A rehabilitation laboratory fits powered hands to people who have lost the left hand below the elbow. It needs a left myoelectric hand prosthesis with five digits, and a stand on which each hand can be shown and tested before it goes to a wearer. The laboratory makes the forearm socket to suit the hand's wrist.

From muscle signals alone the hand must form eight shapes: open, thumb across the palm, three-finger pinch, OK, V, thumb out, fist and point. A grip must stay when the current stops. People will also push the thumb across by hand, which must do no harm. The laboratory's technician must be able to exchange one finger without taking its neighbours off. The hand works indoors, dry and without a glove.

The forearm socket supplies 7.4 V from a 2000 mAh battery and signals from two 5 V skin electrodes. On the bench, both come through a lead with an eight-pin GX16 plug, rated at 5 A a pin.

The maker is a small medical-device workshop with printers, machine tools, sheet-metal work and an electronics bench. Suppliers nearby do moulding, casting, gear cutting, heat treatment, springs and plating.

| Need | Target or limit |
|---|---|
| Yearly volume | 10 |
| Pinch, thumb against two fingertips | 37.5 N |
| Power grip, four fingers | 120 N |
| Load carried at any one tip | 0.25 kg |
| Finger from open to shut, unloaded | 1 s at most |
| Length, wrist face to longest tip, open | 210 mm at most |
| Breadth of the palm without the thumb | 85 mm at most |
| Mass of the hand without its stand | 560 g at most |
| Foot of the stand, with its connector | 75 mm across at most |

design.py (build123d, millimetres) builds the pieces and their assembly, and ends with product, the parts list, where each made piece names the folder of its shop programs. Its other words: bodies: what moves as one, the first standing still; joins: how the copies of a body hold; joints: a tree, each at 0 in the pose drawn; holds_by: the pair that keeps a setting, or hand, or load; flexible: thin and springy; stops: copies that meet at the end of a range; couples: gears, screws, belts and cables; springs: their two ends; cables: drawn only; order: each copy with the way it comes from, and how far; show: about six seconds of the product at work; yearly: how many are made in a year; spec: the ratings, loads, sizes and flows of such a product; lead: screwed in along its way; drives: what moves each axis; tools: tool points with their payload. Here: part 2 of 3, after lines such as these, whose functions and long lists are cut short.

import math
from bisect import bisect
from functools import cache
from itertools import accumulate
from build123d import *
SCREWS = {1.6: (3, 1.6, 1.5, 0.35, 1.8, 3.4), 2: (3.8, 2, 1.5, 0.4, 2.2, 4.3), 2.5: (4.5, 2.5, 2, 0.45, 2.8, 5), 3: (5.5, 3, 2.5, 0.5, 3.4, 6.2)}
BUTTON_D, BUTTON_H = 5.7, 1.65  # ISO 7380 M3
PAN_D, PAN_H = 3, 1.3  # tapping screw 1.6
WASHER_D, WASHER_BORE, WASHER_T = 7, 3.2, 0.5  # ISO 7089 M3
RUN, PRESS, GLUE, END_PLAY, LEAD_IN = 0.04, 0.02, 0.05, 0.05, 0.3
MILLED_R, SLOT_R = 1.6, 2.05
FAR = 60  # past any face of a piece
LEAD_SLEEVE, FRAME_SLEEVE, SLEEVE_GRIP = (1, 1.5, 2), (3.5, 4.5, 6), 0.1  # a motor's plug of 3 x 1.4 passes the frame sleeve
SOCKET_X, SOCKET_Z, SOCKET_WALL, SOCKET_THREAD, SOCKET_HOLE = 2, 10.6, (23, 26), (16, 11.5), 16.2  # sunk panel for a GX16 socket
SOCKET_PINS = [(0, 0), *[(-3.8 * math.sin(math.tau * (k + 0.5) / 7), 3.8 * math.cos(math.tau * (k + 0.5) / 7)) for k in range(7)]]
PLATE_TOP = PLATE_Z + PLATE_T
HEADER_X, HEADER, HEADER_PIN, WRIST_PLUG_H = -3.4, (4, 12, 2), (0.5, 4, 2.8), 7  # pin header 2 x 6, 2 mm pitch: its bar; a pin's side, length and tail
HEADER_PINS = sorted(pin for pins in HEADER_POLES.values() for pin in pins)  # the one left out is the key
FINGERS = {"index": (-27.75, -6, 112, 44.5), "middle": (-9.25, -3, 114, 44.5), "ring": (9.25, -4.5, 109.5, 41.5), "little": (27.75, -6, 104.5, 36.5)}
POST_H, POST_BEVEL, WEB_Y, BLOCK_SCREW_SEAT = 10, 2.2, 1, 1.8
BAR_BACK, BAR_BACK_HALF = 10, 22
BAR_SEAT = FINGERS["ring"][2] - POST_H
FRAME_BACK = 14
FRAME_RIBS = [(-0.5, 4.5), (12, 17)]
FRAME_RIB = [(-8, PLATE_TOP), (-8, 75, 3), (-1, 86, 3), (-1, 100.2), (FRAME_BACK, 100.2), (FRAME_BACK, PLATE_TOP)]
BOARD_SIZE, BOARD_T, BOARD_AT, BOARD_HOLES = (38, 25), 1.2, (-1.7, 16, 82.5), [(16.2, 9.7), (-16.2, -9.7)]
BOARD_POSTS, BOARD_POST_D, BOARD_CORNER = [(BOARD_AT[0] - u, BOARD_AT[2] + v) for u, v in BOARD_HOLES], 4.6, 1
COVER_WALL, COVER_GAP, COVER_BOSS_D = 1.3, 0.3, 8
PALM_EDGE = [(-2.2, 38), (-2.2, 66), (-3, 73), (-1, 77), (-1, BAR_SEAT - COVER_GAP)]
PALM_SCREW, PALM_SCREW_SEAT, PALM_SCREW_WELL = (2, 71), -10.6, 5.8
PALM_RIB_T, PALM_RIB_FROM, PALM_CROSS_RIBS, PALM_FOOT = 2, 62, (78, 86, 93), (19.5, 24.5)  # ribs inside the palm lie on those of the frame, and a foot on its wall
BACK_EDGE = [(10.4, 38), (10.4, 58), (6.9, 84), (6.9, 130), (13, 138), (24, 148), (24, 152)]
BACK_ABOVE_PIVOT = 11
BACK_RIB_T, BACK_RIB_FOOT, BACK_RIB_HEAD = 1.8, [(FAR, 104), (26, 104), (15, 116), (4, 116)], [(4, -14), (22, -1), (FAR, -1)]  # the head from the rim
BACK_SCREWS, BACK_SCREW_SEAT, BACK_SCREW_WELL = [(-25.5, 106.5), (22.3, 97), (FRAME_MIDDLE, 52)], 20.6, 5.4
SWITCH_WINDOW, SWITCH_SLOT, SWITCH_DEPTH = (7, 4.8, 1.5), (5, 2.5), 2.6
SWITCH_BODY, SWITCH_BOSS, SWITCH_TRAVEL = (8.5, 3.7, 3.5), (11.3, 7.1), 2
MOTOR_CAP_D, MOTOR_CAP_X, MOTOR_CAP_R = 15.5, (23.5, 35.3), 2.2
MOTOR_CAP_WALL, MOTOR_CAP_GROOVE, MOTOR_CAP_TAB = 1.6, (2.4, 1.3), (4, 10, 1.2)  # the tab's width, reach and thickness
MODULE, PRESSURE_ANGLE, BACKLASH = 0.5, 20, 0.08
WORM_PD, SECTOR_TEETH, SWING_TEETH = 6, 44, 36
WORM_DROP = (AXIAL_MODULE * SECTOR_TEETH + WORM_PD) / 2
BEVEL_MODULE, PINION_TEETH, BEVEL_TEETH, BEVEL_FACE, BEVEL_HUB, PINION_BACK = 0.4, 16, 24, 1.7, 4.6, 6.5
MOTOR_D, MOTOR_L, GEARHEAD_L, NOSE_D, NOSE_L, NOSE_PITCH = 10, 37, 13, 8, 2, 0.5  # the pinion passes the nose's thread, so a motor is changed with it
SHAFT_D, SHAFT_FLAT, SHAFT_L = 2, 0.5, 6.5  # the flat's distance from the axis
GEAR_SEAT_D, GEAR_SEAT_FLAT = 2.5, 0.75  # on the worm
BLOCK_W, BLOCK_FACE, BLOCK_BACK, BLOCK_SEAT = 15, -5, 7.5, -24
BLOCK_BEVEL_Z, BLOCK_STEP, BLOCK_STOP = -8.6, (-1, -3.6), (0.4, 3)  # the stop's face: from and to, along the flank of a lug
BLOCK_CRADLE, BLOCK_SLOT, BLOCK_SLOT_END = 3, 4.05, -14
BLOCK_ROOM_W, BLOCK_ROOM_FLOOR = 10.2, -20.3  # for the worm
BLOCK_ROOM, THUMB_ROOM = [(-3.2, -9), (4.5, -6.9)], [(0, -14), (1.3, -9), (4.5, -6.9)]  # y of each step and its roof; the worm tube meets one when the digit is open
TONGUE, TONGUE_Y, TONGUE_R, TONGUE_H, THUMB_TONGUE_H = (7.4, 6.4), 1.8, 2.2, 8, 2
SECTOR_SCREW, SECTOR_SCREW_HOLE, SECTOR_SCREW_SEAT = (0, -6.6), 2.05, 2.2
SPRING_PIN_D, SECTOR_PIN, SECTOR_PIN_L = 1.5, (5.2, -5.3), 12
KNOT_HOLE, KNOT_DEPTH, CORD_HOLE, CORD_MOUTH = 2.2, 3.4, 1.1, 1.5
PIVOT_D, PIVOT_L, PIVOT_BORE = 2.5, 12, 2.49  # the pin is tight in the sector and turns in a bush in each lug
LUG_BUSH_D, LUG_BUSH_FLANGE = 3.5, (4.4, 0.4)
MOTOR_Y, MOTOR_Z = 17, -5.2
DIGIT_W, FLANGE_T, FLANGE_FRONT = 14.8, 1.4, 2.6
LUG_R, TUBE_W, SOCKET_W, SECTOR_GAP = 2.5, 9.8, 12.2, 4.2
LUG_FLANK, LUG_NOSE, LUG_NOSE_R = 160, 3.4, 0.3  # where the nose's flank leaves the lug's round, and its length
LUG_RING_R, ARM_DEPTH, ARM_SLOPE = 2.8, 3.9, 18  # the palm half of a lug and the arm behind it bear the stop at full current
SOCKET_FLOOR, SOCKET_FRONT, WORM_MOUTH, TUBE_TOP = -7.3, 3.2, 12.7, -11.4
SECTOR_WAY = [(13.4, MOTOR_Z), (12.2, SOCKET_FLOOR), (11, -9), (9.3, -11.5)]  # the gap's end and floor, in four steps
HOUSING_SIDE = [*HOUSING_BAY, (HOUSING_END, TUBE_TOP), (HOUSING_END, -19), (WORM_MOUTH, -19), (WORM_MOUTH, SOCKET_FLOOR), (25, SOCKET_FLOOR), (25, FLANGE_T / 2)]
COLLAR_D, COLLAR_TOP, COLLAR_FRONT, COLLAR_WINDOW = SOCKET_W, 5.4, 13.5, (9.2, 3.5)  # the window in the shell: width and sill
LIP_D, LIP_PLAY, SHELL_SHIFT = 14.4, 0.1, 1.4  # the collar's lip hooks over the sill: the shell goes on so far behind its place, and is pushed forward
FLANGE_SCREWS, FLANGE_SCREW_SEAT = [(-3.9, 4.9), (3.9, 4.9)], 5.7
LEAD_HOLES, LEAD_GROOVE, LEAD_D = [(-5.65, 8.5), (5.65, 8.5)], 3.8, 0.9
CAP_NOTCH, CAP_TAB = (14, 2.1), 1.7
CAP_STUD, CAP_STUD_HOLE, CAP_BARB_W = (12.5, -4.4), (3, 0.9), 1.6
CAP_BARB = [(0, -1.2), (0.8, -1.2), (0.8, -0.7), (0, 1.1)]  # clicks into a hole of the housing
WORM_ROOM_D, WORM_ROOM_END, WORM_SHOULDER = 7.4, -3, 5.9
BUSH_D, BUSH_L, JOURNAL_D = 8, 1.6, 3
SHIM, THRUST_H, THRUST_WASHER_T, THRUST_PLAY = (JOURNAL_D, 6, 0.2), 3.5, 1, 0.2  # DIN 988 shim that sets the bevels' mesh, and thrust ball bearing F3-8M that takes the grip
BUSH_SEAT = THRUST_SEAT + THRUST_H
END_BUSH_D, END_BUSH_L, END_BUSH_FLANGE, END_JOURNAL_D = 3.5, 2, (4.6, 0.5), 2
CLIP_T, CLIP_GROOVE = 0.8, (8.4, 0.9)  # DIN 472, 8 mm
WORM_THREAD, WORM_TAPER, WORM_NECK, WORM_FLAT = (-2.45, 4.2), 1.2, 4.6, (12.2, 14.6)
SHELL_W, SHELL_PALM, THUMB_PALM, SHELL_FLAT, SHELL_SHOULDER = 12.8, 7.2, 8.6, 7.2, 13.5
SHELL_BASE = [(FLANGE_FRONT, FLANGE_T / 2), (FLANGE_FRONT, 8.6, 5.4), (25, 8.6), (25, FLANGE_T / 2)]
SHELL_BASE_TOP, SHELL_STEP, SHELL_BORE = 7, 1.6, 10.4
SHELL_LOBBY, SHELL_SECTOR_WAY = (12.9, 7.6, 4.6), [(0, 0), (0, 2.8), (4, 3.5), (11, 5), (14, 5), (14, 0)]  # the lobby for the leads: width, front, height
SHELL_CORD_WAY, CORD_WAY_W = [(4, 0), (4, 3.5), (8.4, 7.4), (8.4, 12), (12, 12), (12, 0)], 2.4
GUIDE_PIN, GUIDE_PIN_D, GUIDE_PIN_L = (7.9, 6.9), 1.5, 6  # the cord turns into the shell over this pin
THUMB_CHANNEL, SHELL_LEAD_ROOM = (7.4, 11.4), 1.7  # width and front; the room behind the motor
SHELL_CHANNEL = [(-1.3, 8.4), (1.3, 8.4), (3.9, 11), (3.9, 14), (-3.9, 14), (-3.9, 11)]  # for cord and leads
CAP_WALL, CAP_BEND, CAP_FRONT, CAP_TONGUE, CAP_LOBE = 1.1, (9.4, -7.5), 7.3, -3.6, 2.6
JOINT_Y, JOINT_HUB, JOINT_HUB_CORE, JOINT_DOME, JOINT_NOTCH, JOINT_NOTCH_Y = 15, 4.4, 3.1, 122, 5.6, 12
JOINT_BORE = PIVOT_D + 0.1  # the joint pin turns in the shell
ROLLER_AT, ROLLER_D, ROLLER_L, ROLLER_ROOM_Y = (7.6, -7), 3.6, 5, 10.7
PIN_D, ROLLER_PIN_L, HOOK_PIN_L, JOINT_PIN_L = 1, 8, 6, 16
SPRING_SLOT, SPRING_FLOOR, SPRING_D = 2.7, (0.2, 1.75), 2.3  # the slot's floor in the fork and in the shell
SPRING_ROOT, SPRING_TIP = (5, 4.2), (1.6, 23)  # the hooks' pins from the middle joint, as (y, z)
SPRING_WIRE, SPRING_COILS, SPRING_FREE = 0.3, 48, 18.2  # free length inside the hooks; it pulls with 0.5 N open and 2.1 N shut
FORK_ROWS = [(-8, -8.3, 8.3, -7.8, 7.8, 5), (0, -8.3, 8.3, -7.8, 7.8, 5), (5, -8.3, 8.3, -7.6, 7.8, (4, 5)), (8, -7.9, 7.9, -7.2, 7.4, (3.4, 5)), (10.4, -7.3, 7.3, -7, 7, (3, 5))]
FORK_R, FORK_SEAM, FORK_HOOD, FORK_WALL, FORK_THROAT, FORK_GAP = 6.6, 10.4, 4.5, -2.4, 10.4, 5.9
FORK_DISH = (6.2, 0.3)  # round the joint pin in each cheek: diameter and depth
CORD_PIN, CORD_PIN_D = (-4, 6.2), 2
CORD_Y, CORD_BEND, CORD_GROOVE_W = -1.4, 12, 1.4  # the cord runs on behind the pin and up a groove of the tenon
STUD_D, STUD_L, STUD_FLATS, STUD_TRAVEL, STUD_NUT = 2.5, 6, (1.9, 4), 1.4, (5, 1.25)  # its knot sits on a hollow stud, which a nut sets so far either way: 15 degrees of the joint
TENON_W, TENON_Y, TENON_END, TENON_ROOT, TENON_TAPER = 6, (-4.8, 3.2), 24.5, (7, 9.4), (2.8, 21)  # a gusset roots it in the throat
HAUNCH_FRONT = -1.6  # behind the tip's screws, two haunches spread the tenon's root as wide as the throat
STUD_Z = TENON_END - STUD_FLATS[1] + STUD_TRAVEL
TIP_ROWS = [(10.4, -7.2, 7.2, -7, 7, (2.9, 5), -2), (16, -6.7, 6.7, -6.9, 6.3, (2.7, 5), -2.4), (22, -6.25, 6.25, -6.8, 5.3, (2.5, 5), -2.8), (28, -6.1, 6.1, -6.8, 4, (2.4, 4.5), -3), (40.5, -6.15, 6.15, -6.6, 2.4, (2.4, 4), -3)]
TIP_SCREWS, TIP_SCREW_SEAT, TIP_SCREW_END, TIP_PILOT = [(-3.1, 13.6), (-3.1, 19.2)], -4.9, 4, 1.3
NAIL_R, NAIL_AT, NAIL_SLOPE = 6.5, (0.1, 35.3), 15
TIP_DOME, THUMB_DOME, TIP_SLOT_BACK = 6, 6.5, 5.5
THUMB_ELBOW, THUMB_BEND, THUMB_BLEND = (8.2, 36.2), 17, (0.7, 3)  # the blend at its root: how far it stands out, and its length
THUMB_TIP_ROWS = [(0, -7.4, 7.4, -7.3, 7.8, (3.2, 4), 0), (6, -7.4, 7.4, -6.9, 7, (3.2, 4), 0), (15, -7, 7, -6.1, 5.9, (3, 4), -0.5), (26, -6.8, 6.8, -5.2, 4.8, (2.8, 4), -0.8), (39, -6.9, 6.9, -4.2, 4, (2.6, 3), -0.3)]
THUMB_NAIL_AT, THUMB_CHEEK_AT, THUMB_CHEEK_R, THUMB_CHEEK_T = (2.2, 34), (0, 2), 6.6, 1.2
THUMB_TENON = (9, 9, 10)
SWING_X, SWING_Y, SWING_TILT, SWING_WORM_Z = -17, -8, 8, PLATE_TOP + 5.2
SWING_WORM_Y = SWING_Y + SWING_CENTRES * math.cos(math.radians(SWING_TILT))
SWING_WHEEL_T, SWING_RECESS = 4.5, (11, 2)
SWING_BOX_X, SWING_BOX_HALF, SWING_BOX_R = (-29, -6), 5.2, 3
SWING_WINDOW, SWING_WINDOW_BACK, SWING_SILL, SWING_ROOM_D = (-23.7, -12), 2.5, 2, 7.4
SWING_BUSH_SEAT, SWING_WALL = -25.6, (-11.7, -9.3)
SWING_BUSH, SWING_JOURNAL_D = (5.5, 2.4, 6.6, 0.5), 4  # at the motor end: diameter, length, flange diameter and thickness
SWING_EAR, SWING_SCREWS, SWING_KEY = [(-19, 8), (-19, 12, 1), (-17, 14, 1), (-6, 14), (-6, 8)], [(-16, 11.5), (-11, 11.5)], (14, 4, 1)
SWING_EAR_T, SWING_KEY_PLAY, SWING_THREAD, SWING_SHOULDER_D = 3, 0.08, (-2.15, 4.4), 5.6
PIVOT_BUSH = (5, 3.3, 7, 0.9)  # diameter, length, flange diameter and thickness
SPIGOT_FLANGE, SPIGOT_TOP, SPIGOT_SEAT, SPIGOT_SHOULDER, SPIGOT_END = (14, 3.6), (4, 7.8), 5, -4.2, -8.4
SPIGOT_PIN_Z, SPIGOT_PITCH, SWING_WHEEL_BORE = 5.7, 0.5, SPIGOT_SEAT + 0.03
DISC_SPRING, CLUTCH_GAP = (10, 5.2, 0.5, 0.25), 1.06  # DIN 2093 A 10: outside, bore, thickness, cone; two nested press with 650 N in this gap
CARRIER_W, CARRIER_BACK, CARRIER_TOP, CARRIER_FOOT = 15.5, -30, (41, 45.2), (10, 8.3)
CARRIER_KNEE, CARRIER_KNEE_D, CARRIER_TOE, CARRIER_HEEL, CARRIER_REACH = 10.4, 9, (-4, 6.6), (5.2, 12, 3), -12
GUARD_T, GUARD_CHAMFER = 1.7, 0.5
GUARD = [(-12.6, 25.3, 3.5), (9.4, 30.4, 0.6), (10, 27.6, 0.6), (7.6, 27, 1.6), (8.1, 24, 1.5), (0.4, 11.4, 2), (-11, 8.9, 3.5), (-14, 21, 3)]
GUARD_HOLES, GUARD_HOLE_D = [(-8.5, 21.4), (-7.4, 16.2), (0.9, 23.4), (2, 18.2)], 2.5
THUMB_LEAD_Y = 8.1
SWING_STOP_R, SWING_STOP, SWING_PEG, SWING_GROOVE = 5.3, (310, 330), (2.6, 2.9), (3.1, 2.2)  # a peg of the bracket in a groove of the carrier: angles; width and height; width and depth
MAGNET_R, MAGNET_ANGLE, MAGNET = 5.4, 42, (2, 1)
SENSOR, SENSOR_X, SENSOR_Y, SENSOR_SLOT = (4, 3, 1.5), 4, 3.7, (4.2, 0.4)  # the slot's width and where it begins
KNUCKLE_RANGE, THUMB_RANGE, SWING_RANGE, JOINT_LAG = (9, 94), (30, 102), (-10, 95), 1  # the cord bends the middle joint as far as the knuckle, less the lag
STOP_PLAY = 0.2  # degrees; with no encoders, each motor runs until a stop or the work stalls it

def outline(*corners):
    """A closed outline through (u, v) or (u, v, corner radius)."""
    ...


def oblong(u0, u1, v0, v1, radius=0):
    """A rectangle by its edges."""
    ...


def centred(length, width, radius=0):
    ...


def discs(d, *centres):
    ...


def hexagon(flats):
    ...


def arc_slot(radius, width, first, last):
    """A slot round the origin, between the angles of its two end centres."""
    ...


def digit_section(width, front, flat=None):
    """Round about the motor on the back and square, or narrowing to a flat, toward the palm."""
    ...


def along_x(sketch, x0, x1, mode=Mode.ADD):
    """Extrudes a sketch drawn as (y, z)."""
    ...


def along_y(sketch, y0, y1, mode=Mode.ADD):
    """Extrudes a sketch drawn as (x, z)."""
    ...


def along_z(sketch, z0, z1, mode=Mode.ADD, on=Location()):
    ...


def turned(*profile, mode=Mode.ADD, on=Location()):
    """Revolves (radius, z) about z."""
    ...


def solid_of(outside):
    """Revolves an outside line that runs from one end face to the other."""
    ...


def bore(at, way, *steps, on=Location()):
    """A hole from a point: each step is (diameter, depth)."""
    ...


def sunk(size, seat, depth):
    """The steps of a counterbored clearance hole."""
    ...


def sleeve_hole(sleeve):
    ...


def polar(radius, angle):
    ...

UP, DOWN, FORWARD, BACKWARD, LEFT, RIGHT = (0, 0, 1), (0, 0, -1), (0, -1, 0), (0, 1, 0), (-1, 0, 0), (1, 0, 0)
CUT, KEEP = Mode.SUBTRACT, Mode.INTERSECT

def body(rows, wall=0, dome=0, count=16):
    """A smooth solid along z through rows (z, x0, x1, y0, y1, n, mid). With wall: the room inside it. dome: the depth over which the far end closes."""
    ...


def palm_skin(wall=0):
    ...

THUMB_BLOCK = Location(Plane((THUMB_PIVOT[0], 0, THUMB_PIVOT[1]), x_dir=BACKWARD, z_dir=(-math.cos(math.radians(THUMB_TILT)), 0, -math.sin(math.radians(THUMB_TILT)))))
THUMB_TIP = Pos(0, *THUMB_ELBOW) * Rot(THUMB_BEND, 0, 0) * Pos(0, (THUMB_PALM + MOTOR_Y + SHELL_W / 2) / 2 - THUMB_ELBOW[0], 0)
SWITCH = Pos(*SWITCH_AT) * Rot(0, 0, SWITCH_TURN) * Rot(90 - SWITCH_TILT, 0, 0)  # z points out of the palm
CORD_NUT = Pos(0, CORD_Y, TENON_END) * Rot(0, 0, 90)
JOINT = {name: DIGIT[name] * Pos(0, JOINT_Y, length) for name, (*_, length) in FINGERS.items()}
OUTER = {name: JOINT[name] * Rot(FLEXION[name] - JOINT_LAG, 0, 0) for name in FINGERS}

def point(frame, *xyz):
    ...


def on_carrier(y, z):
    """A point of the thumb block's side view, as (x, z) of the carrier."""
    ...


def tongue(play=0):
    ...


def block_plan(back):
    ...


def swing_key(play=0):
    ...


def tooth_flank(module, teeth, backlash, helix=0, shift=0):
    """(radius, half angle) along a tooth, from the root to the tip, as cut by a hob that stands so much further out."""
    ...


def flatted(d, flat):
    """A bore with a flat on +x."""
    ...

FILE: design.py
def bevel(teeth, mate, shaft, flat, back):
    """The pitch cone's apex is the origin and the hub lies toward -z; the bore has a flat on +x."""
    pitch, depth = BEVEL_MODULE * teeth / 2, BEVEL_MODULE * mate / 2
    cone = math.hypot(pitch, depth)
    sine, cosine, toe = pitch / cone, depth / cone, 1 - BEVEL_FACE / cone
    flank = [(r - pitch / cosine, a / cosine) for r, a in tooth_flank(BEVEL_MODULE, teeth / cosine, 0.08)]
    root_r, root_z = pitch + flank[0][0] * cosine, flank[0][0] * sine - depth
    with BuildPart() as gear:
        turned((0, -back), (BEVEL_HUB / 2, -back), (BEVEL_HUB / 2, root_z - 0.7), (root_r, root_z), (root_r * toe, root_z * toe), (0, root_z * toe))
        side = [(flank[0][0] - 0.2, flank[0][1]), *flank[1:]]
        corners = [polar(pitch + high * cosine, way * angle) for way in (-1, 1) for high, angle in side[::-way]]
        heel = [Vector(x, y, (x - pitch) * sine / cosine - depth) for x, y in corners]
        tooth = Solid.make_loft([Wire.make_polygon([corner * share for corner in heel]) for share in (0.98, toe)], ruled=True)
        with PolarLocations(0, teeth):
            add(tooth)
        along_z(flatted(shaft + 0.02, flat + 0.01), -FAR, 0, CUT)
    return gear.part


@cache
def make_bevel_pinion():
    return bevel(PINION_TEETH, BEVEL_TEETH, SHAFT_D, SHAFT_FLAT, PINION_BACK)


@cache
def make_bevel_gear():
    return bevel(BEVEL_TEETH, PINION_TEETH, GEAR_SEAT_D, GEAR_SEAT_FLAT, MOTOR_Y - WORM_FLAT[0])


# ======== Knuckle ========

def lug_flank(along, flexion=0):
    """A point on the flank of a lug's nose, which comes down on the block when the digit is shut."""
    (y, z), (u, v) = polar(LUG_R, LUG_FLANK + flexion), polar(along, LUG_FLANK + flexion - 90)
    return y + u, z + v


def knuckle_block(tongue_h, room, shut):
    stop = [lug_flank(along, shut + STOP_PLAY) for along in BLOCK_STOP[::-1]]
    with BuildPart() as block:
        along_x(outline((BLOCK_FACE, BLOCK_SEAT), (BLOCK_FACE, BLOCK_BEVEL_Z), *stop, BLOCK_STEP, (BLOCK_BACK, BLOCK_STEP[1]), (BLOCK_BACK, BLOCK_SEAT)), -BLOCK_W / 2, BLOCK_W / 2)
        along_z(block_plan(FAR), -FAR, 0, KEEP)
        along_x(discs(2 * BLOCK_CRADLE), -FAR, FAR, CUT)
        along_y(oblong(-BLOCK_SLOT / 2, BLOCK_SLOT / 2, BLOCK_SLOT_END, FAR, 1.05), -FAR, FAR, CUT)
        for y, roof in room:
            along_y(oblong(-BLOCK_ROOM_W / 2, BLOCK_ROOM_W / 2, BLOCK_ROOM_FLOOR, roof, MILLED_R), y, FAR, CUT)
        along_z(tongue(), BLOCK_SEAT - tongue_h, BLOCK_SEAT)
        chamfer(block.faces().sort_by(Axis.Z)[0].edges(), LEAD_IN)
        bore((-BLOCK_W / 2, *SECTOR_SCREW), RIGHT, (SCREWS[2][5], SECTOR_SCREW_SEAT), (SECTOR_SCREW_HOLE, BLOCK_W / 2), (2, BLOCK_W))
        along_x(discs(SPRING_PIN_D, SECTOR_PIN), -FAR, FAR, CUT)
    return block.part


@cache
def make_knuckle_block():
    with BuildPart() as block:
        add(knuckle_block(TONGUE_H, BLOCK_ROOM, KNUCKLE_RANGE[1]))
        bore((0, BLOCK_FACE, BLOCK_SEAT - POST_H / 2), BACKWARD, (3, FAR))
    return block.part


@cache
def make_thumb_block():
    with BuildPart() as block:
        add(knuckle_block(THUMB_TONGUE_H, THUMB_ROOM, THUMB_RANGE[1]))
        bore((0, TONGUE_Y, BLOCK_ROOM_FLOOR), DOWN, (2.5, FAR))
    return block.part


@cache
def make_drive_housing():
    """Flange, pivot lugs, motor socket and worm tube in one; only the flange's edge, the lugs and the collar's lip show."""
    half_t, half_tube, lip = FLANGE_T / 2, TUBE_W / 2, COLLAR_WINDOW[0] / 2 - LIP_PLAY
    heel_y, heel_z = polar(LUG_RING_R, -90 - ARM_SLOPE)
    arm = [(0, half_t), (heel_y, heel_z), (heel_y + (ARM_DEPTH + heel_z) / math.tan(math.radians(ARM_SLOPE)), -ARM_DEPTH)]
    with BuildPart() as housing:
        along_x(outline(*arm, *HOUSING_SIDE), -FAR, FAR)
        with BuildPart(mode=Mode.PRIVATE) as widths:
            along_y(discs(TUBE_W, (0, -WORM_DROP)), -FAR, WORM_MOUTH)
            along_y(oblong(-half_tube, half_tube, -WORM_DROP, half_t), -FAR, WORM_MOUTH)
            along_z(digit_section(SOCKET_W, SOCKET_FRONT), SOCKET_FLOOR, 0)
            along_z(digit_section(DIGIT_W, SOCKET_FRONT), -half_t, half_t)
        add(widths.part, mode=KEEP)
        nose = 2 * math.degrees(math.atan2(LUG_NOSE, LUG_R))
        along_x(discs(2 * LUG_R) + outline((0, 0), lug_flank(0), (*lug_flank(LUG_NOSE), LUG_NOSE_R), lug_flank(0, -nose)), -half_tube, half_tube)
        along_x(discs(2 * LUG_RING_R) & oblong(-FAR, 0, -FAR, FAR), -half_tube, half_tube)
        along_z(discs(COLLAR_D, (0, MOTOR_Y)) & oblong(-FAR, FAR, COLLAR_FRONT, FAR), half_t, COLLAR_TOP)
        along_z(discs(LIP_D, (0, MOTOR_Y)) & oblong(-lip, lip, MOTOR_Y, FAR), COLLAR_WINDOW[1] + LIP_PLAY, COLLAR_TOP)
        for end, floor in SECTOR_WAY:
            along_z(oblong(-SECTOR_GAP / 2, SECTOR_GAP / 2, -FAR, end, SLOT_R), floor, FAR, CUT)
        bore((0, MOTOR_Y, COLLAR_TOP), DOWN, (MOTOR_D + 0.1, COLLAR_TOP - MOTOR_Z), (NOSE_D, FAR))
        bore((0, WORM_MOUTH, -WORM_DROP), FORWARD, (BUSH_D, WORM_MOUTH - WORM_SHOULDER + LEAD_IN), (WORM_ROOM_D, WORM_MOUTH - WORM_ROOM_END), (END_BUSH_D, FAR))
        bore((0, BUSH_SEAT + BUSH_L + CLIP_T, -WORM_DROP), FORWARD, CLIP_GROOVE)
        along_x(discs(LUG_BUSH_D), -FAR, FAR, CUT)
        for x, y in FLANGE_SCREWS:
            bore((x, y, half_t), DOWN, (1.6, half_t + ARM_DEPTH))
        for side, (x, y) in zip((-1, 1), LEAD_HOLES):
            along_x(oblong(y - LEAD_GROOVE / 2, y + LEAD_GROOVE / 2, -FAR, -half_t, MILLED_R), side * half_tube, side * FAR, CUT)
            bore((x, y, half_t), DOWN, (sleeve_hole(LEAD_SLEEVE), FLANGE_T + 0.3))
            along_z(oblong(side * SOCKET_W / 2, side * FAR, CAP_NOTCH[0] - CAP_NOTCH[1] / 2, CAP_NOTCH[0] + CAP_NOTCH[1] / 2), -half_t, half_t, CUT)
            bore((side * SOCKET_W / 2, *CAP_STUD), (-side, 0, 0), CAP_STUD_HOLE)
    return housing.part


def flanged(d, length, flange_d, flange_t, over=PRESS):
    """The outside of a bush that is so much larger than its seat; its flange stands on z = 0."""
    outer = (d + over) / 2
    return [(outer - 0.2, -length), (outer, LEAD_IN - length), (outer, 0), (flange_d / 2, 0), (flange_d / 2, flange_t)]


BUSHES = {"Worm bush": (JOURNAL_D, [(BUSH_D / 2 - LEAD_IN, 0), ((BUSH_D - 0.02) / 2, LEAD_IN), ((BUSH_D - 0.02) / 2, BUSH_L)]),
          "End bush": (END_JOURNAL_D, flanged(END_BUSH_D, END_BUSH_L, *END_BUSH_FLANGE)),
          "Pivot bush": (JOURNAL_D + 0.03, flanged(*PIVOT_BUSH)),
          "Swing bush": (SWING_JOURNAL_D, flanged(*SWING_BUSH)),
          "Lug bush": (PIVOT_D + 0.03, flanged(LUG_BUSH_D, (TUBE_W - SECTOR_GAP) / 2, *LUG_BUSH_FLANGE, over=-0.03)),
          "Cord roller": (PIN_D + 0.1, [(ROLLER_D / 2 - 0.2, -ROLLER_L / 2), (ROLLER_D / 2, 0.2 - ROLLER_L / 2), (ROLLER_D / 2, ROLLER_L / 2)])}  # bore and outside


def bush(name):
    inside, outside = BUSHES[name]
    with BuildPart() as shell:
        solid_of(outside)
        along_z(discs(inside), -FAR, FAR, CUT)
    return shell.part


@cache
def make_worm_bush():
    return bush("Worm bush")


@cache
def make_end_bush():
    return bush("End bush")


@cache
def make_pivot_bush():
    return bush("Pivot bush")


@cache
def make_swing_bush():
    return bush("Swing bush")


@cache
def make_lug_bush():
    return bush("Lug bush")


# ======== Shells of the digits ========

def shell_base(palm, top):
    """The flange and the motor tube up to top, still solid."""
    with BuildPart() as shell:
        along_z(digit_section(DIGIT_W, FLANGE_FRONT), FLANGE_T / 2, SHELL_BASE_TOP)
        loft([Plane.XY.offset(SHELL_BASE_TOP) * digit_section(DIGIT_W, FLANGE_FRONT), Plane.XY.offset(SHELL_BASE_TOP + SHELL_STEP) * digit_section(SHELL_W + 0.2, FLANGE_FRONT)], ruled=True)
        along_x(outline(*SHELL_BASE), -FAR, FAR, KEEP)
        along_z(digit_section(SHELL_W, palm, SHELL_FLAT), SHELL_BASE_TOP, top)
    return shell.part


def slid_forward(d):
    """A room round the motor's axis, drawn out toward the palm for the shell's way on."""
    return discs(d, (0, MOTOR_Y), (0, MOTOR_Y - SHELL_SHIFT)) + oblong(-d / 2, d / 2, MOTOR_Y - SHELL_SHIFT, MOTOR_Y)


def hollow_shell(channel, top):
    """Cuts the window, and the rooms for motor, collar, sector, cord and leads and the screw holes. The ceiling of the collar's room bears on the collar."""
    (width, low), (lobby, front, height) = COLLAR_WINDOW, SHELL_LOBBY
    along_z(slid_forward(SHELL_BORE), 0, top, CUT)
    along_z(channel, 0, top, CUT)
    along_z(slid_forward(COLLAR_D + 0.3) & oblong(-FAR, FAR, COLLAR_FRONT - SHELL_SHIFT - 0.3, FAR), 0, COLLAR_TOP, CUT)
    along_z(oblong(-lobby / 2, lobby / 2, front, SHELL_CHANNEL[3][1]), 0, height, CUT)
    along_x(outline(*SHELL_SECTOR_WAY), -SECTOR_GAP / 2 - 0.2, SECTOR_GAP / 2 + 0.2, CUT)
    along_y(oblong(-width / 2, width / 2, low, COLLAR_TOP), MOTOR_Y, FAR, CUT)
    for x, y in FLANGE_SCREWS:
        bore((x, y, 0), UP, (SCREWS[1.6][4], FLANGE_SCREW_SEAT))
        bore((x, y, FLANGE_SCREW_SEAT), UP, (SCREWS[1.6][5], 3.4))


def joint_dome(grow=0, angle=360):
    """The tube's round back, swept about the middle joint at the origin."""
    radius, rise = SHELL_W / 2 + grow, MOTOR_Y - JOINT_Y
    with BuildPart() as dome:
        with BuildSketch():
            with BuildLine():
                Polyline((radius, rise), (radius, 0), (-radius, 0), (-radius, rise))
                ThreePointArc((-radius, rise), (0, rise + radius), (radius, rise))
            make_face()
        revolve(axis=Axis.X, revolution_arc=angle)
    return dome.part


def finger_shell(length):
    roller, seat = (ROLLER_AT[0], length + ROLLER_AT[1]), GUIDE_PIN_D + 2 * GLUE
    with BuildPart() as shell:
        add(shell_base(SHELL_PALM, length))
        along_x(oblong(0, JOINT_NOTCH_Y, length - JOINT_NOTCH, FAR), -FAR, FAR, CUT)
        add(Pos(0, JOINT_Y, length) * joint_dome(angle=JOINT_DOME))
        along_x(discs(2 * JOINT_HUB, (JOINT_Y, length)), -SHELL_W / 2 + 0.1, SHELL_W / 2 - 0.1)
        along_x(discs(ROLLER_D - 0.1, roller), -ROLLER_PIN_L / 2, ROLLER_PIN_L / 2)
        hollow_shell(outline(*SHELL_CHANNEL), max(length - JOINT_NOTCH - 1, MOTOR_Z + MOTOR_L + SHELL_LEAD_ROOM))
        along_x(outline(*SHELL_CORD_WAY), -CORD_WAY_W / 2, CORD_WAY_W / 2, CUT)
        along_x(discs(seat, GUIDE_PIN) + oblong(GUIDE_PIN[0] - seat / 2, GUIDE_PIN[0] + seat / 2, 0, GUIDE_PIN[1]), -GUIDE_PIN_L / 2 - 0.1, GUIDE_PIN_L / 2 + 0.1, CUT)
        along_x(oblong(0, ROLLER_ROOM_Y, roller[1] - ROLLER_D / 2 - 0.4, roller[1] + ROLLER_D / 2 + 0.4), -ROLLER_L / 2 - 0.2, ROLLER_L / 2 + 0.2, CUT)
        along_x(oblong(0, JOINT_NOTCH_Y + 1, length - JOINT_NOTCH - 1, FAR) - discs(2 * JOINT_HUB_CORE, (JOINT_Y, length)), -CORD_WAY_W / 2, CORD_WAY_W / 2, CUT)
        along_x(oblong(0, FAR, length + SPRING_FLOOR[1], FAR), -SPRING_SLOT / 2, SPRING_SLOT / 2, CUT)
        along_x(discs(JOINT_BORE, (JOINT_Y, length)), -FAR, FAR, CUT)
        along_x(oblong(JOINT_Y - JOINT_BORE / 2, JOINT_Y + JOINT_BORE / 2, length, FAR), -SPRING_SLOT / 2, SPRING_SLOT / 2, CUT)  # under the spring the bore is open: the pin bears on either side
        along_x(discs(PIN_D + GLUE, roller, (JOINT_Y + SPRING_ROOT[0], length + SPRING_ROOT[1])), -FAR, FAR, CUT)
    return shell.part


@cache
def make_long_shell():
    return finger_shell(FINGERS["index"][3])


@cache
def make_ring_shell():
    return finger_shell(FINGERS["ring"][3])


@cache
def make_little_shell():
    return finger_shell(FINGERS["little"][3])


@cache
def make_thumb_shell():
    (width, depth, length), lead_in = THUMB_TENON, 1
    with BuildPart() as shell:
        add(shell_base(THUMB_PALM, THUMB_ELBOW[1]))
        loft([Plane.XY.offset(SHELL_BASE_TOP + SHELL_STEP + z) * digit_section(SHELL_W, THUMB_PALM - out, SHELL_FLAT + out) for out, z in ((THUMB_BLEND[0], -0.1), (0, THUMB_BLEND[1]))], ruled=True)
        revolve(Plane.XY.offset(THUMB_ELBOW[1]) * digit_section(SHELL_W, THUMB_PALM, SHELL_FLAT), Axis((0, *THUMB_ELBOW), RIGHT), THUMB_BEND)
        along_z(centred(width, depth, 1), 0, length - lead_in, on=THUMB_TIP)
        extrude(Plane(THUMB_TIP).offset(length - lead_in) * centred(width, depth, 1), lead_in, taper=40)
        hollow_shell(oblong(-THUMB_CHANNEL[0] / 2, THUMB_CHANNEL[0] / 2, THUMB_CHANNEL[1], SHELL_CHANNEL[3][1]), MOTOR_Z + MOTOR_L + SHELL_LEAD_ROOM)
    return shell.part


def cap_body(width, top):
    """The digit's section, carried down and round the bevel gears."""
    y, z = CAP_BEND
    side = digit_section(width, y)
    with BuildPart() as cap:
        along_z(side, z, top)
        revolve(Plane.XY.offset(z) * side, Axis((0, y, z), LEFT), 90)
        extrude(Pos(0, y, z) * Rot(-90, 0, 0) * Pos(0, -y, 0) * side, y, dir=FORWARD)
        along_z(oblong(-width / 2, width / 2, 0, y), z, top)
    return cap.part


@cache
def make_knuckle_cap():
    inner, (y, z) = DIGIT_W / 2 - CAP_WALL, CAP_STUD
    with BuildPart() as cap:
        add(cap_body(DIGIT_W, -FLANGE_T / 2))
        add(cap_body(2 * inner, 0), mode=CUT)
        along_x(outline((-1, 0), (0, 0), (0, -CAP_LOBE), (CAP_FRONT, CAP_TONGUE), (CAP_FRONT, -FAR), (-1, -FAR)), -FAR, FAR, CUT)
        for side in (-1, 1):
            along_x(discs(2 * CAP_LOBE) & oblong(-FAR, FLANGE_FRONT - 0.3, -FAR, FAR), side * inner, side * DIGIT_W / 2)  # covers the knuckle pin
            along_z(oblong(side * inner, side * DIGIT_W / 2, CAP_NOTCH[0] - CAP_TAB / 2, CAP_NOTCH[0] + CAP_TAB / 2), -FLANGE_T / 2, FLANGE_T / 2 - 0.2)
            along_y(outline(*[(side * (inner - high), z + up) for high, up in CAP_BARB]), y - CAP_BARB_W / 2, y + CAP_BARB_W / 2)
    return cap.part


def haunches(play=0):
    """They taper from the seam into the tenon's sides, and their palm faces slope at 45 degrees."""
    root, half, front, top = FORK_THROAT / 2 + play, TENON_W / 2 + play, HAUNCH_FRONT - play, TENON_TAPER[1]
    with BuildPart() as pair:
        along_y(outline((-root, FORK_SEAM), (root, FORK_SEAM), (half, top), (-half, top)), front, TENON_Y[1] + play)
        along_z(outline((-half, front), (half, front), (half + FAR, front + FAR), (-half - FAR, front + FAR)), FORK_SEAM, top, KEEP)
    return pair.part

@cache
def make_middle_fork():
    """The origin is the middle joint; z runs to the fingertip."""
    inner, (front, back), floor, key = SHELL_W / 2 + 0.25, TENON_Y, CORD_Y - CORD_HOLE / 2, STUD_FLATS[0] / 2 + 0.1
    with BuildPart() as fork:
        add(body(FORK_ROWS, count=8))
        with BuildSketch(Plane.YZ):
            Circle(FORK_R)
            add(outline((-FORK_R, 0), (FORK_R, 0), (FORK_R + 1, FORK_HOOD), (FORK_R + 1, FAR), (-FORK_R - 1, FAR), (-FORK_R - 1, FORK_HOOD)))
        extrude(amount=FAR, both=True, mode=KEEP)
        along_x(outline((FAR, -FAR), (FAR, FORK_HOOD), (2.2, FORK_HOOD), (0, JOINT_HUB + 0.5), (FORK_WALL, FORK_GAP), (-FAR, FORK_GAP), (-FAR, -FAR)), -inner, inner, CUT)
        along_x(oblong(-FAR, FORK_WALL, 0, FAR), -FORK_THROAT / 2, FORK_THROAT / 2, CUT)
        along_x(outline((FORK_WALL, TENON_ROOT[0]), (front, TENON_ROOT[1]), (front, FORK_SEAM), (FORK_WALL, FORK_SEAM)), -FORK_THROAT / 2, FORK_THROAT / 2)
        along_x(outline((front, FORK_SEAM), (front, TENON_END), (TENON_TAPER[0], TENON_END), (back, TENON_TAPER[1]), (back, FORK_SEAM)), -TENON_W / 2, TENON_W / 2)
        add(haunches())
        add(joint_dome(0.3), mode=CUT)
        along_x(oblong(SPRING_FLOOR[0], FAR, 0, FAR), -SPRING_SLOT / 2, SPRING_SLOT / 2, CUT)
        along_x(discs(PIVOT_D - PRESS), -FAR, FAR, CUT)
        for side in (-1, 1):
            along_x(discs(FORK_DISH[0]), side * (FORK_ROWS[0][2] - FORK_DISH[1]), side * FAR, CUT)
        along_x(outline((CORD_PIN[0] + CORD_PIN_D / 2, CORD_PIN[1]), (floor, CORD_BEND, 10), (floor, FAR), (FAR, FAR), (FAR, CORD_PIN[1])), -CORD_GROOVE_W / 2, CORD_GROOVE_W / 2, CUT)
        along_z(oblong(-key, key, CORD_Y - STUD_D / 2 - 0.1, FAR), TENON_END - STUD_FLATS[1], FAR, CUT)
        for d, at in ((CORD_PIN_D, CORD_PIN), (PIN_D, SPRING_TIP)):
            along_x(discs(d + GLUE, at), -FAR, FAR, CUT)
        along_x(discs(TIP_PILOT, *TIP_SCREWS), -FAR, FAR, CUT)
    return fork.part


def cut_nail(y, z):
    along_z(discs(2 * NAIL_R), 0, 8, CUT, Pos(0, y, z) * Rot(NAIL_SLOPE - 90, 0, 0))


@cache
def make_fingertip():
    """Its pocket holds the cord's nut by the flats, so that the setting stays."""
    (front, back), (thin, taper), end, (flats, nut_h) = TENON_Y, TENON_TAPER, TENON_END + 0.4, STUD_NUT
    with BuildPart() as tip:
        add(body(TIP_ROWS, dome=TIP_DOME, count=24))
        cut_nail(*NAIL_AT)
        along_x(outline((front - 0.15, 0), (back + 0.15, 0), (back + 0.15, taper), (thin + 0.15, end), (front - 0.15, end)), -TENON_W / 2, TENON_W / 2 + 0.3, CUT)
        add(haunches(0.15), mode=CUT)
        along_x(outline((0, 0), (TIP_SLOT_BACK, 0), (TIP_SLOT_BACK, FORK_SEAM), (thin, TENON_END), (0, TENON_END)), -SPRING_SLOT / 2, SPRING_SLOT / 2, CUT)
        along_z(hexagon(flats + 0.3), 0, nut_h + 0.4, CUT, CORD_NUT)
        along_z(discs(STUD_D + 0.5, (0, CORD_Y)), TENON_END, STUD_Z + STUD_L + STUD_TRAVEL + KNOT_HOLE, CUT)
        for y, z in TIP_SCREWS:
            bore((-FAR, y, z), RIGHT, *sunk(1.6, FAR + TIP_SCREW_SEAT, FAR + TIP_SCREW_END))
    return tip.part


@cache
def make_thumb_tip():
    width, depth, length = THUMB_TENON
    with BuildPart() as tip:
        add(body(THUMB_TIP_ROWS, dome=THUMB_DOME, count=24))
        cut_nail(*THUMB_NAIL_AT)
        for side in (-1, 1):
            along_x(discs(2 * THUMB_CHEEK_R, THUMB_CHEEK_AT), side * (SHELL_W / 2 + 0.15), side * (SHELL_W / 2 + THUMB_CHEEK_T))
        along_z(centred(width + 0.2, depth + 0.2, 1), 0, length + 0.4, CUT)
    return tip.part


@cache
def make_cord_roller():
    return bush("Cord roller")


@cache
def make_cord_stud():
    """Its flats slide in the tenon; both mouths are countersunk for the cord."""
    (flats, length), hole, mouth = STUD_FLATS, CORD_HOLE / 2, CORD_MOUTH / 2
    with BuildPart() as stud:
        turned((mouth, 0), (STUD_D / 2, 0), (STUD_D / 2, STUD_L - 0.2), (STUD_D / 2 - 0.2, STUD_L), (mouth, STUD_L), (hole, STUD_L + hole - mouth), (hole, mouth - hole))
        for side in (-1, 1):
            along_z(oblong(side * flats / 2, side * FAR, -FAR, FAR), 0, length, CUT)
    return stud.part


def spring_ends(name):
    """Where the hooks of the return spring bear, on the far sides of its two pins."""
    root, tip = point(JOINT[name], 0, *SPRING_ROOT), point(OUTER[name], 0, *SPRING_TIP)
    beyond = (tip - root).normalized() * (PIN_D / 2)
    return root - beyond, tip + beyond


def return_spring(name):
    root, tip = spring_ends(name)
    with BuildPart() as spring:
        along_z(discs(SPRING_D), 0, (tip - root).length)
        bore((0, 0, 0), UP, (SPRING_D - 2 * SPRING_WIRE, FAR))
    return spring.part


@cache
def make_return_spring():
    return return_spring("middle")


@cache
def make_index_spring():
    """The same spring, at its length in the open finger."""
    return return_spring("index")


# ======== Thumb swing ========

KNEE = on_carrier(CARRIER_KNEE, BLOCK_SEAT)
SLANT_TILT = math.degrees(math.atan2(KNEE[0] - CARRIER_TOE[0], KNEE[1] - CARRIER_TOE[1]))
SLANT = Pos(KNEE[0], 0, KNEE[1]) * Rot(0, SLANT_TILT - 90, 0)  # z stands on the face that clears the knuckle cap, and x runs up it


@cache
def make_thumb_carrier():
    (low, top), foot, toe = CARRIER_TOP, SPIGOT_FLANGE[1], CARRIER_TOE[0]
    half, (foot_w, foot_top) = CARRIER_W / 2, CARRIER_FOOT
    spine = [(toe, foot), (CARRIER_HEEL[0], foot), CARRIER_HEEL, (*on_carrier(CARRIER_KNEE + 1, CARRIER_BACK), 4), on_carrier(CARRIER_REACH, CARRIER_BACK), on_carrier(CARRIER_REACH, BLOCK_SEAT), KNEE, CARRIER_TOE]
    shorter = math.degrees((SWING_GROOVE[0] - SWING_PEG[0]) / 2 / SWING_STOP_R) - STOP_PLAY  # the groove's round ends are wider than the peg's
    with BuildPart() as carrier:
        along_y(outline(*spine) & oblong(-FAR, FAR, 0, top), -half, half)
        along_z(discs(CARRIER_W) & oblong(-FAR, 0, -FAR, FAR), low, top)
        along_z(oblong(0, 4, -half, half), low, top)
        along_y(discs(CARRIER_KNEE_D, KNEE), -half, half)
        along_z(oblong(-half, half, 0, CARRIER_KNEE, SLOT_R), BLOCK_SEAT, 0, CUT, THUMB_BLOCK)
        along_z(oblong(-FAR, 0, -half, half, SLOT_R), 0, FAR, CUT, SLANT)
        for side in (-1, 1):
            along_y(oblong(-FAR, FAR, 0, foot_top), side * foot_w / 2, side * FAR, CUT)
            along_y(outline(*GUARD), side * half, side * (half + GUARD_T))
            chamfer(carrier.faces().sort_by(Axis.Y)[0 if side < 0 else -1].edges(), GUARD_CHAMFER)
        along_y(discs(GUARD_HOLE_D, *GUARD_HOLES), -FAR, FAR, CUT)
        along_z(tongue(0.1), BLOCK_SEAT - THUMB_TONGUE_H - 0.3, BLOCK_SEAT, CUT, THUMB_BLOCK)
        bore((0, TONGUE_Y, BLOCK_SEAT), DOWN, (SCREWS[2.5][4], FAR), on=THUMB_BLOCK)
        bore((0, THUMB_LEAD_Y, BLOCK_SEAT), DOWN, (sleeve_hole(FRAME_SLEEVE), FAR), on=THUMB_BLOCK)
        bore((0, 0, SPIGOT_FLANGE[1]), UP, (SPIGOT_TOP[0], SPIGOT_TOP[1] - SPIGOT_FLANGE[1] + 0.6))
        along_y(discs(SPRING_PIN_D, (0, SPIGOT_PIN_Z)), -FAR, FAR, CUT)
        bore((0, 0, top), DOWN, (PIVOT_BUSH[0], top - low + 0.6))
        along_z(arc_slot(SWING_STOP_R, SWING_GROOVE[0], SWING_STOP[0] - SWING_RANGE[1] + shorter, SWING_STOP[1] - SWING_RANGE[0] - shorter), top - SWING_GROOVE[1], top, CUT)
        bore((*polar(MAGNET_R, MAGNET_ANGLE), top), DOWN, (MAGNET[0] + 0.1, MAGNET[1] + 0.1))
    return carrier.part


def spigot_outside():
    """From below: the journal, the wheel's seat with its thread, the clutch flange and the neck that is pressed into the carrier."""
    journal, seat, neck = (JOURNAL_D - 0.01) / 2, SPIGOT_SEAT / 2, (SPIGOT_TOP[0] + PRESS) / 2
    return [(journal - LEAD_IN, SPIGOT_END), (journal, SPIGOT_END + LEAD_IN), (journal, SPIGOT_SHOULDER), (seat - 0.35, SPIGOT_SHOULDER), (seat, SPIGOT_SHOULDER + 0.35), (seat, SWING_WHEEL_T / 2),
            (SPIGOT_FLANGE[0] / 2, SWING_WHEEL_T / 2), (SPIGOT_FLANGE[0] / 2, SPIGOT_FLANGE[1]), (neck, SPIGOT_FLANGE[1]), (neck, SPIGOT_TOP[1] - LEAD_IN), (neck - LEAD_IN, SPIGOT_TOP[1])]


@cache
def make_clutch_spigot():
    """Carries the swing wheel, which two disc springs press against the flange: at 0.9 N m the thumb can be turned by hand."""
    with BuildPart() as spigot:
        solid_of(spigot_outside())
        along_y(discs(SPRING_PIN_D, (0, SPIGOT_PIN_Z)), -FAR, FAR, CUT)
    return spigot.part


@cache
def make_swing_housing():
    (x0, x1), y, z, half = SWING_BOX_X, SWING_WORM_Y, SWING_WORM_Z, SWING_BOX_HALF
    with BuildPart() as housing:
        along_x(outline((y - half, PLATE_TOP), (y + half, PLATE_TOP), (y + half, z + half, SWING_BOX_R), (y - half, z + half, SWING_BOX_R)), x0, x1)
        along_z(outline(*SWING_EAR), PLATE_TOP, PLATE_TOP + SWING_EAR_T)
        along_z(swing_key(), PLATE_TOP - SWING_KEY[2], PLATE_TOP)
        along_z(oblong(*SWING_WINDOW, -FAR, y + SWING_WINDOW_BACK, MILLED_R), PLATE_TOP + SWING_SILL, FAR, CUT)
        along_z(discs(MODULE * SWING_TEETH + 1.8, (SWING_X, SWING_Y + 0.1)), PLATE_TOP + SWING_SILL, FAR, CUT)
        bore((x0, y, z), RIGHT, (BUSH_D, SWING_BUSH_SEAT - x0), (SWING_ROOM_D, SWING_WALL[0] - x0), (SWING_BUSH[0], FAR))
        bore((x1, y, z), LEFT, (NOSE_D, NOSE_L + NOSE_PITCH), (NOSE_D - NOSE_PITCH, x1 - SWING_WALL[1]))
        bore((SWING_BUSH_SEAT - BUSH_L - CLIP_T, y, z), RIGHT, CLIP_GROOVE)
        for x, screw_y in SWING_SCREWS:
            bore((x, screw_y, PLATE_TOP), UP, (SCREWS[2][4], SWING_EAR_T))
    return housing.part


# ======== Covers ========

def motor_cap_hole():
    along_x(discs(MOTOR_CAP_D + 2 * COVER_GAP, (SWING_WORM_Y, SWING_WORM_Z)), 20, FAR, CUT)


@cache
def make_palm_cover():
    little_x, _, little_seam, _ = FINGERS["little"]
    step, low, top = little_x - BLOCK_W / 2 - COVER_GAP, little_seam - POST_H - COVER_GAP, PALM_EDGE[-1][1]
    length, width, height = SWITCH_BODY
    ribs, half = [sum(rib) / 2 for rib in FRAME_RIBS], PALM_RIB_T / 2
    with BuildPart() as cover:
        for x in ribs:
            along_x(oblong(-FAR, 0, PALM_RIB_FROM, BAR_SEAT), x - half, x + half)
        for z in PALM_CROSS_RIBS:
            along_z(oblong(ribs[0], FAR, -FAR, SWING_WORM_Y), z - half, z + half)
        along_x(outline(*FRAME_RIB), -FAR, FRAME_RIBS[1][1] + COVER_GAP, CUT)
        along_z(oblong(*PALM_FOOT, 0, BAR_BACK), PALM_CROSS_RIBS[-1] - half, PALM_CROSS_RIBS[-1] + half)
        along_y(discs(COVER_BOSS_D, PALM_SCREW), -FAR, FRAME_RIB[0][0])
        along_z(centred(*SWITCH_BOSS, 1), -SWITCH_DEPTH - height, 3, on=SWITCH)
        add(palm_skin(COVER_WALL / 2), mode=KEEP)
        add(palm_skin() - palm_skin(COVER_WALL))
        along_y(outline(*PALM_EDGE, (step, top), (step, low), (FAR, low), (FAR, PALM_EDGE[0][1])), -FAR, SWING_WORM_Y - 0.1, KEEP)
        motor_cap_hole()
        bore((PALM_SCREW[0], -FAR, PALM_SCREW[1]), BACKWARD, (PALM_SCREW_WELL, FAR + PALM_SCREW_SEAT), (SCREWS[2.5][4], FAR))
        along_z(centred(*SWITCH_WINDOW[:2]), -SWITCH_WINDOW[2], FAR, CUT, SWITCH)
        along_z(centred(*SWITCH_SLOT), -SWITCH_DEPTH, 0, CUT, SWITCH)
        along_z(centred(length + 0.2, width + 0.2), -SWITCH_DEPTH - height - 1, -SWITCH_DEPTH, CUT, SWITCH)
    return cover.part


@cache
def make_back_cover():
    rim = [seam - BLOCK_SEAT + BACK_ABOVE_PIVOT for _, _, seam, _ in FINGERS.values()]
    gaps = [(a[0] + b[0]) / 2 for a, b in zip(FINGERS.values(), list(FINGERS.values())[1:])]
    top = [(-FAR, rim[0]), *[(x + side * 2, z, 3) for x, pair in zip(gaps, zip(rim, rim[1:])) for side, z in zip((-1, 1), pair)], (FAR, rim[-1])]
    little_low = FINGERS["little"][2] - POST_H - COVER_GAP
    with BuildPart() as cover:
        along_y(discs(COVER_BOSS_D, *BACK_SCREWS), FRAME_BACK, FAR)
        for x, a, b in zip(gaps, rim, rim[1:]):  # ribs between the knuckles
            along_x(outline(*BACK_RIB_FOOT, *[(y, min(a, b) + z) for y, z in BACK_RIB_HEAD]), x - BACK_RIB_T / 2, x + BACK_RIB_T / 2)
        add(palm_skin(COVER_WALL / 2), mode=KEEP)
        add(palm_skin() - palm_skin(COVER_WALL))
        along_y(outline((-FAR, 0), *top, (FAR, 0)), SWING_WORM_Y + 0.1, FAR, KEEP)
        along_x(outline(*BACK_EDGE, (-FAR, BACK_EDGE[-1][1]), (-FAR, BACK_EDGE[0][1])), -FAR, -BAR_BACK_HALF + 2, CUT)
        drop = rim[0] - rim[-1]
        along_x(outline((BACK_EDGE[3][0], little_low), *[(y, z - drop) for y, z in BACK_EDGE[3:]], (-FAR, BACK_EDGE[-1][1]), (-FAR, little_low)), BAR_BACK_HALF, FAR, CUT)
        motor_cap_hole()
        for x, z in BACK_SCREWS:
            bore((x, FAR, z), FORWARD, (BACK_SCREW_WELL, FAR - BACK_SCREW_SEAT), (SCREWS[2.5][4], FAR - FRAME_BACK))
    return cover.part


@cache
def make_motor_cap():
    """Pushed over the swing motor's tail; z is the motor's axis. A tab behind the covers keeps it on, and a groove brings the leads back."""
    length = MOTOR_CAP_X[1] - MOTOR_CAP_X[0]
    tail, (width, depth) = SWING_BOX_X[1] + MOTOR_L - MOTOR_CAP_X[0], MOTOR_CAP_GROOVE
    tab_w, tab_reach, tab_t = MOTOR_CAP_TAB
    with BuildPart() as cap:
        along_z(discs(MOTOR_CAP_D), 0, length)
        fillet(cap.edges().sort_by(Axis.Z)[-1], MOTOR_CAP_R)
        along_z(oblong(-tab_w / 2, tab_w / 2, 0, tab_reach), 0, tab_t)
        bore((0, 0, 0), UP, (MOTOR_D - 0.1, tail), (MOTOR_D - MOTOR_CAP_WALL, length - MOTOR_CAP_WALL))
        along_z(oblong(-width / 2, width / 2, 0, MOTOR_D / 2 + depth), 0, length - 2, CUT)
    return cap.part


@cache
def make_controller():
    with BuildPart() as board:
        along_z(centred(*BOARD_SIZE, BOARD_CORNER), 0, BOARD_T)
        along_z(discs(SCREWS[2][4], *BOARD_HOLES), 0, BOARD_T, CUT)
    return board.part


# ======== Bought parts, to their catalogue sizes, simplified ========

def cut_key(flats, top, depth):
    along_z(hexagon(flats), top - depth, top, CUT)


@cache
def make_cap_screw(size, length):
    head, high, key, *_ = SCREWS[size]
    with BuildPart() as screw:
        turned((0, -length), (0.38 * size, -length), (size / 2, 0.12 * size - length), (size / 2, 0), (head / 2, 0), (head / 2, 0.9 * high), (0.46 * head, high), (0, high))
        cut_key(key, high, 0.55 * high)
    return screw.part


@cache
def make_button_screw(length):
    with BuildPart() as screw:
        turned((0, -length), (1.15, -length), (1.5, 0.36 - length), (1.5, 0), (BUTTON_D / 2, 0), (BUTTON_D / 2, 0.25), (2.5, 0.95, 2), (1.3, BUTTON_H), (0, BUTTON_H))
        cut_key(2, BUTTON_H, 1.1)
    return screw.part


@cache
def make_tapping_screw():
    """Pan head with a cross recess, 1.6 x 8; it forms its own thread."""
    head, high, length = PAN_D, PAN_H, 8
    with BuildPart() as screw:
        turned((0, -length), (0.15, -length), (0.8, 1.3 - length), (0.8, 0), (head / 2, 0), (head / 2, high, 0.7), (0, high))
        along_z(centred(1.6, 0.4) + centred(0.4, 1.6), high - 0.7, high, CUT)
    return screw.part


@cache
def make_dowel(d, length):
    with BuildPart() as pin:
        along_z(discs(d), 0, length)
        chamfer(pin.edges().filter_by(GeomType.CIRCLE), d / 10)
    return pin.part


@cache
def make_joint_pin():
    """The straight knurl at its far end bites into the fork."""
    with BuildPart() as pin:
        add(make_dowel(PIVOT_D, JOINT_PIN_L))
        along_z(discs(PIVOT_D + 0.06), JOINT_PIN_L - 1.4, JOINT_PIN_L - 0.25)
    return pin.part


@cache
def make_spring_pin(length):
    with BuildPart() as pin:
        along_z(discs(SPRING_PIN_D), 0, length)
        chamfer(pin.edges().filter_by(GeomType.CIRCLE), 0.15)
        bore((0, 0, 0), UP, (0.9, length))
        along_z(oblong(-0.09, 0.09, 0, 1), 0, length, CUT)
    return pin.part


@cache
def make_circlip():
    outer, gap, holes = CLIP_GROOVE[0] / 2, 2.4, [(-2.2, -1.75), (2.2, -1.75)]
    with BuildPart() as clip:
        with BuildSketch():
            Circle(outer)
            with Locations((0, -0.2)):
                Circle(outer - 0.9, mode=CUT)
            with Locations(*[(x * 1.08, y * 1.08) for x, y in holes]):
                Circle(1.05)
                Circle(0.5, mode=CUT)
            Rectangle(gap, 2 * outer, align=(Align.CENTER, Align.MAX), mode=CUT)
        extrude(amount=CLIP_T)
    return clip.part


@cache
def make_gearmotor():
    """The front face lies on z = 0, with the threaded nose above it and the motor below."""
    radius = MOTOR_D / 2
    with BuildPart() as motor:
        turned((0, -MOTOR_L), (radius - 0.3, -MOTOR_L), (radius, 0.3 - MOTOR_L), (radius, -GEARHEAD_L - 0.2), (radius - 0.2, -GEARHEAD_L), (radius, 0.2 - GEARHEAD_L), (radius, 0), (NOSE_D / 2, 0), (NOSE_D / 2, NOSE_L), (0, NOSE_L))
        bore((0, 0, NOSE_L), DOWN, (SHAFT_D + 0.04, NOSE_L + 3))
        for x in (-3, 3):
            along_z(oblong(x - 0.15, x + 0.15, -0.5, 0.5), -MOTOR_L - 1.2, -MOTOR_L)
    return motor.part


@cache
def make_gearmotor_shaft():
    with BuildPart() as shaft:
        along_z(discs(SHAFT_D), -2.9, SHAFT_L)
        along_z(oblong(SHAFT_FLAT, FAR, -FAR, FAR), NOSE_L + 0.3, FAR, CUT)
    return shaft.part


@cache
def make_disc_spring():
    """Unloaded: the outer edge stands on z = 0."""
    outside, inside, thick, cone = DISC_SPRING
    with BuildPart() as spring:
        turned((outside / 2, 0), (outside / 2, thick), (inside / 2, cone + thick), (inside / 2, cone))
    return spring.part


def ring(inside, outside, length):
    with BuildPart() as tube:
        along_z(discs(outside), 0, length)
        bore((0, 0, 0), UP, (inside, length))
    return tube.part


@cache
def make_washer():
    return ring(WASHER_BORE, WASHER_D, WASHER_T)


@cache
def make_sleeve(sleeve):
    return ring(*sleeve)


@cache
def make_shim():
    return ring(*SHIM)


@cache
def make_shaft_washer():
    """Of the thrust bearing, with its balls and cage."""
    return ring(JOURNAL_D, BUSH_D - THRUST_PLAY, THRUST_H - THRUST_WASHER_T)


@cache
def make_housing_washer():
    return ring(JOURNAL_D + THRUST_PLAY, BUSH_D, THRUST_WASHER_T)


def nut(flats, size, height):
    bevel_h = min(0.8, 0.45 * height)
    with BuildPart() as blank:
        along_z(hexagon(flats), 0, height)
        turned((size / 2, 0), (flats / 2, 0), (flats / 2 + 2 * bevel_h, bevel_h), (flats / 2 + 2 * bevel_h, height - bevel_h), (flats / 2, height), (size / 2, height), mode=KEEP)
    return blank.part


@cache
def make_cord_nut():
    return nut(STUD_NUT[0], STUD_D, STUD_NUT[1])


@cache
def make_clutch_nut():
    return nut(8, SPIGOT_SEAT, 2.5)


@cache
def make_socket_nut():
    return nut(18, SOCKET_THREAD[0], 2)


@cache
def make_socket():
    """GX16 panel socket with eight pins; the flange bears on z = 0."""
    radius, front = SOCKET_THREAD[0] / 2, SOCKET_THREAD[1]
    with BuildPart() as socket:
        turned((0, -7.5), (radius, -7.5), (radius, -2.5), (9.5, -2.5), (9.5, 0), (radius, 0), (radius, front - 0.4), (radius - 0.4, front), (6.6, front), (6.6, 1), (0, 1))
        along_z(discs(1, *SOCKET_PINS), -12, 9.5)
        along_z(oblong(-1.1, 1.1, 6, 7.2), 1, front, CUT)
    return socket.part


@cache
def make_wrist_header():
    side, length, tail = HEADER_PIN
    with BuildPart() as header:
        along_z(centred(*HEADER[:2]), 0, HEADER[2])
        with BuildSketch(Plane.XY.offset(-length)):
            with Locations(*HEADER_PINS):
                Rectangle(side, side)
        extrude(amount=length + HEADER[2] + tail)
    return header.part


@cache
def make_wrist_plug():
    """Its contacts grip the header's pins."""
    side, length, _ = HEADER_PIN
    with BuildPart() as plug:
        along_z(centred(*HEADER[:2]), -WRIST_PLUG_H, 0)
        with BuildSketch():
            with Locations(*HEADER_PINS):
                Rectangle(side - PRESS, side - PRESS)
        extrude(amount=-length - 0.5, mode=CUT)
    return plug.part


@cache
def make_switch_body():
    length, width, height = SWITCH_BODY
    with BuildPart() as switch:
        along_z(centred(length, width), 0, height)
        along_z(centred(4.2, 1.7), height - 1, height, CUT)
        for x in (-2.5, 0, 2.5):
            along_z(oblong(x - 0.3, x + 0.3, -0.2, 0.2), -3.2, 0)
    return switch.part


@cache
def make_switch_lever():
    with BuildPart() as lever:
        along_z(oblong(-2, 0, -0.75, 0.75), SWITCH_BODY[2] - 0.95, SWITCH_BODY[2] + 2)
    return lever.part


@cache
def make_hall_sensor():
    width, length, height = SENSOR
    with BuildPart() as sensor:
        along_z(centred(width, length), 0, height)
        for x in (-1.27, 0, 1.27):
            along_z(oblong(x - 0.2, x + 0.2, length / 2, length / 2 + 2.5), 0.55, 0.95)
    return sensor.part


@cache
def make_magnet():
    return make_dowel(*MAGNET)


# ======== Where everything stands ========

def facing(at, way):
    """A part whose z points that way."""
    return Location(Plane(at, z_dir=way))
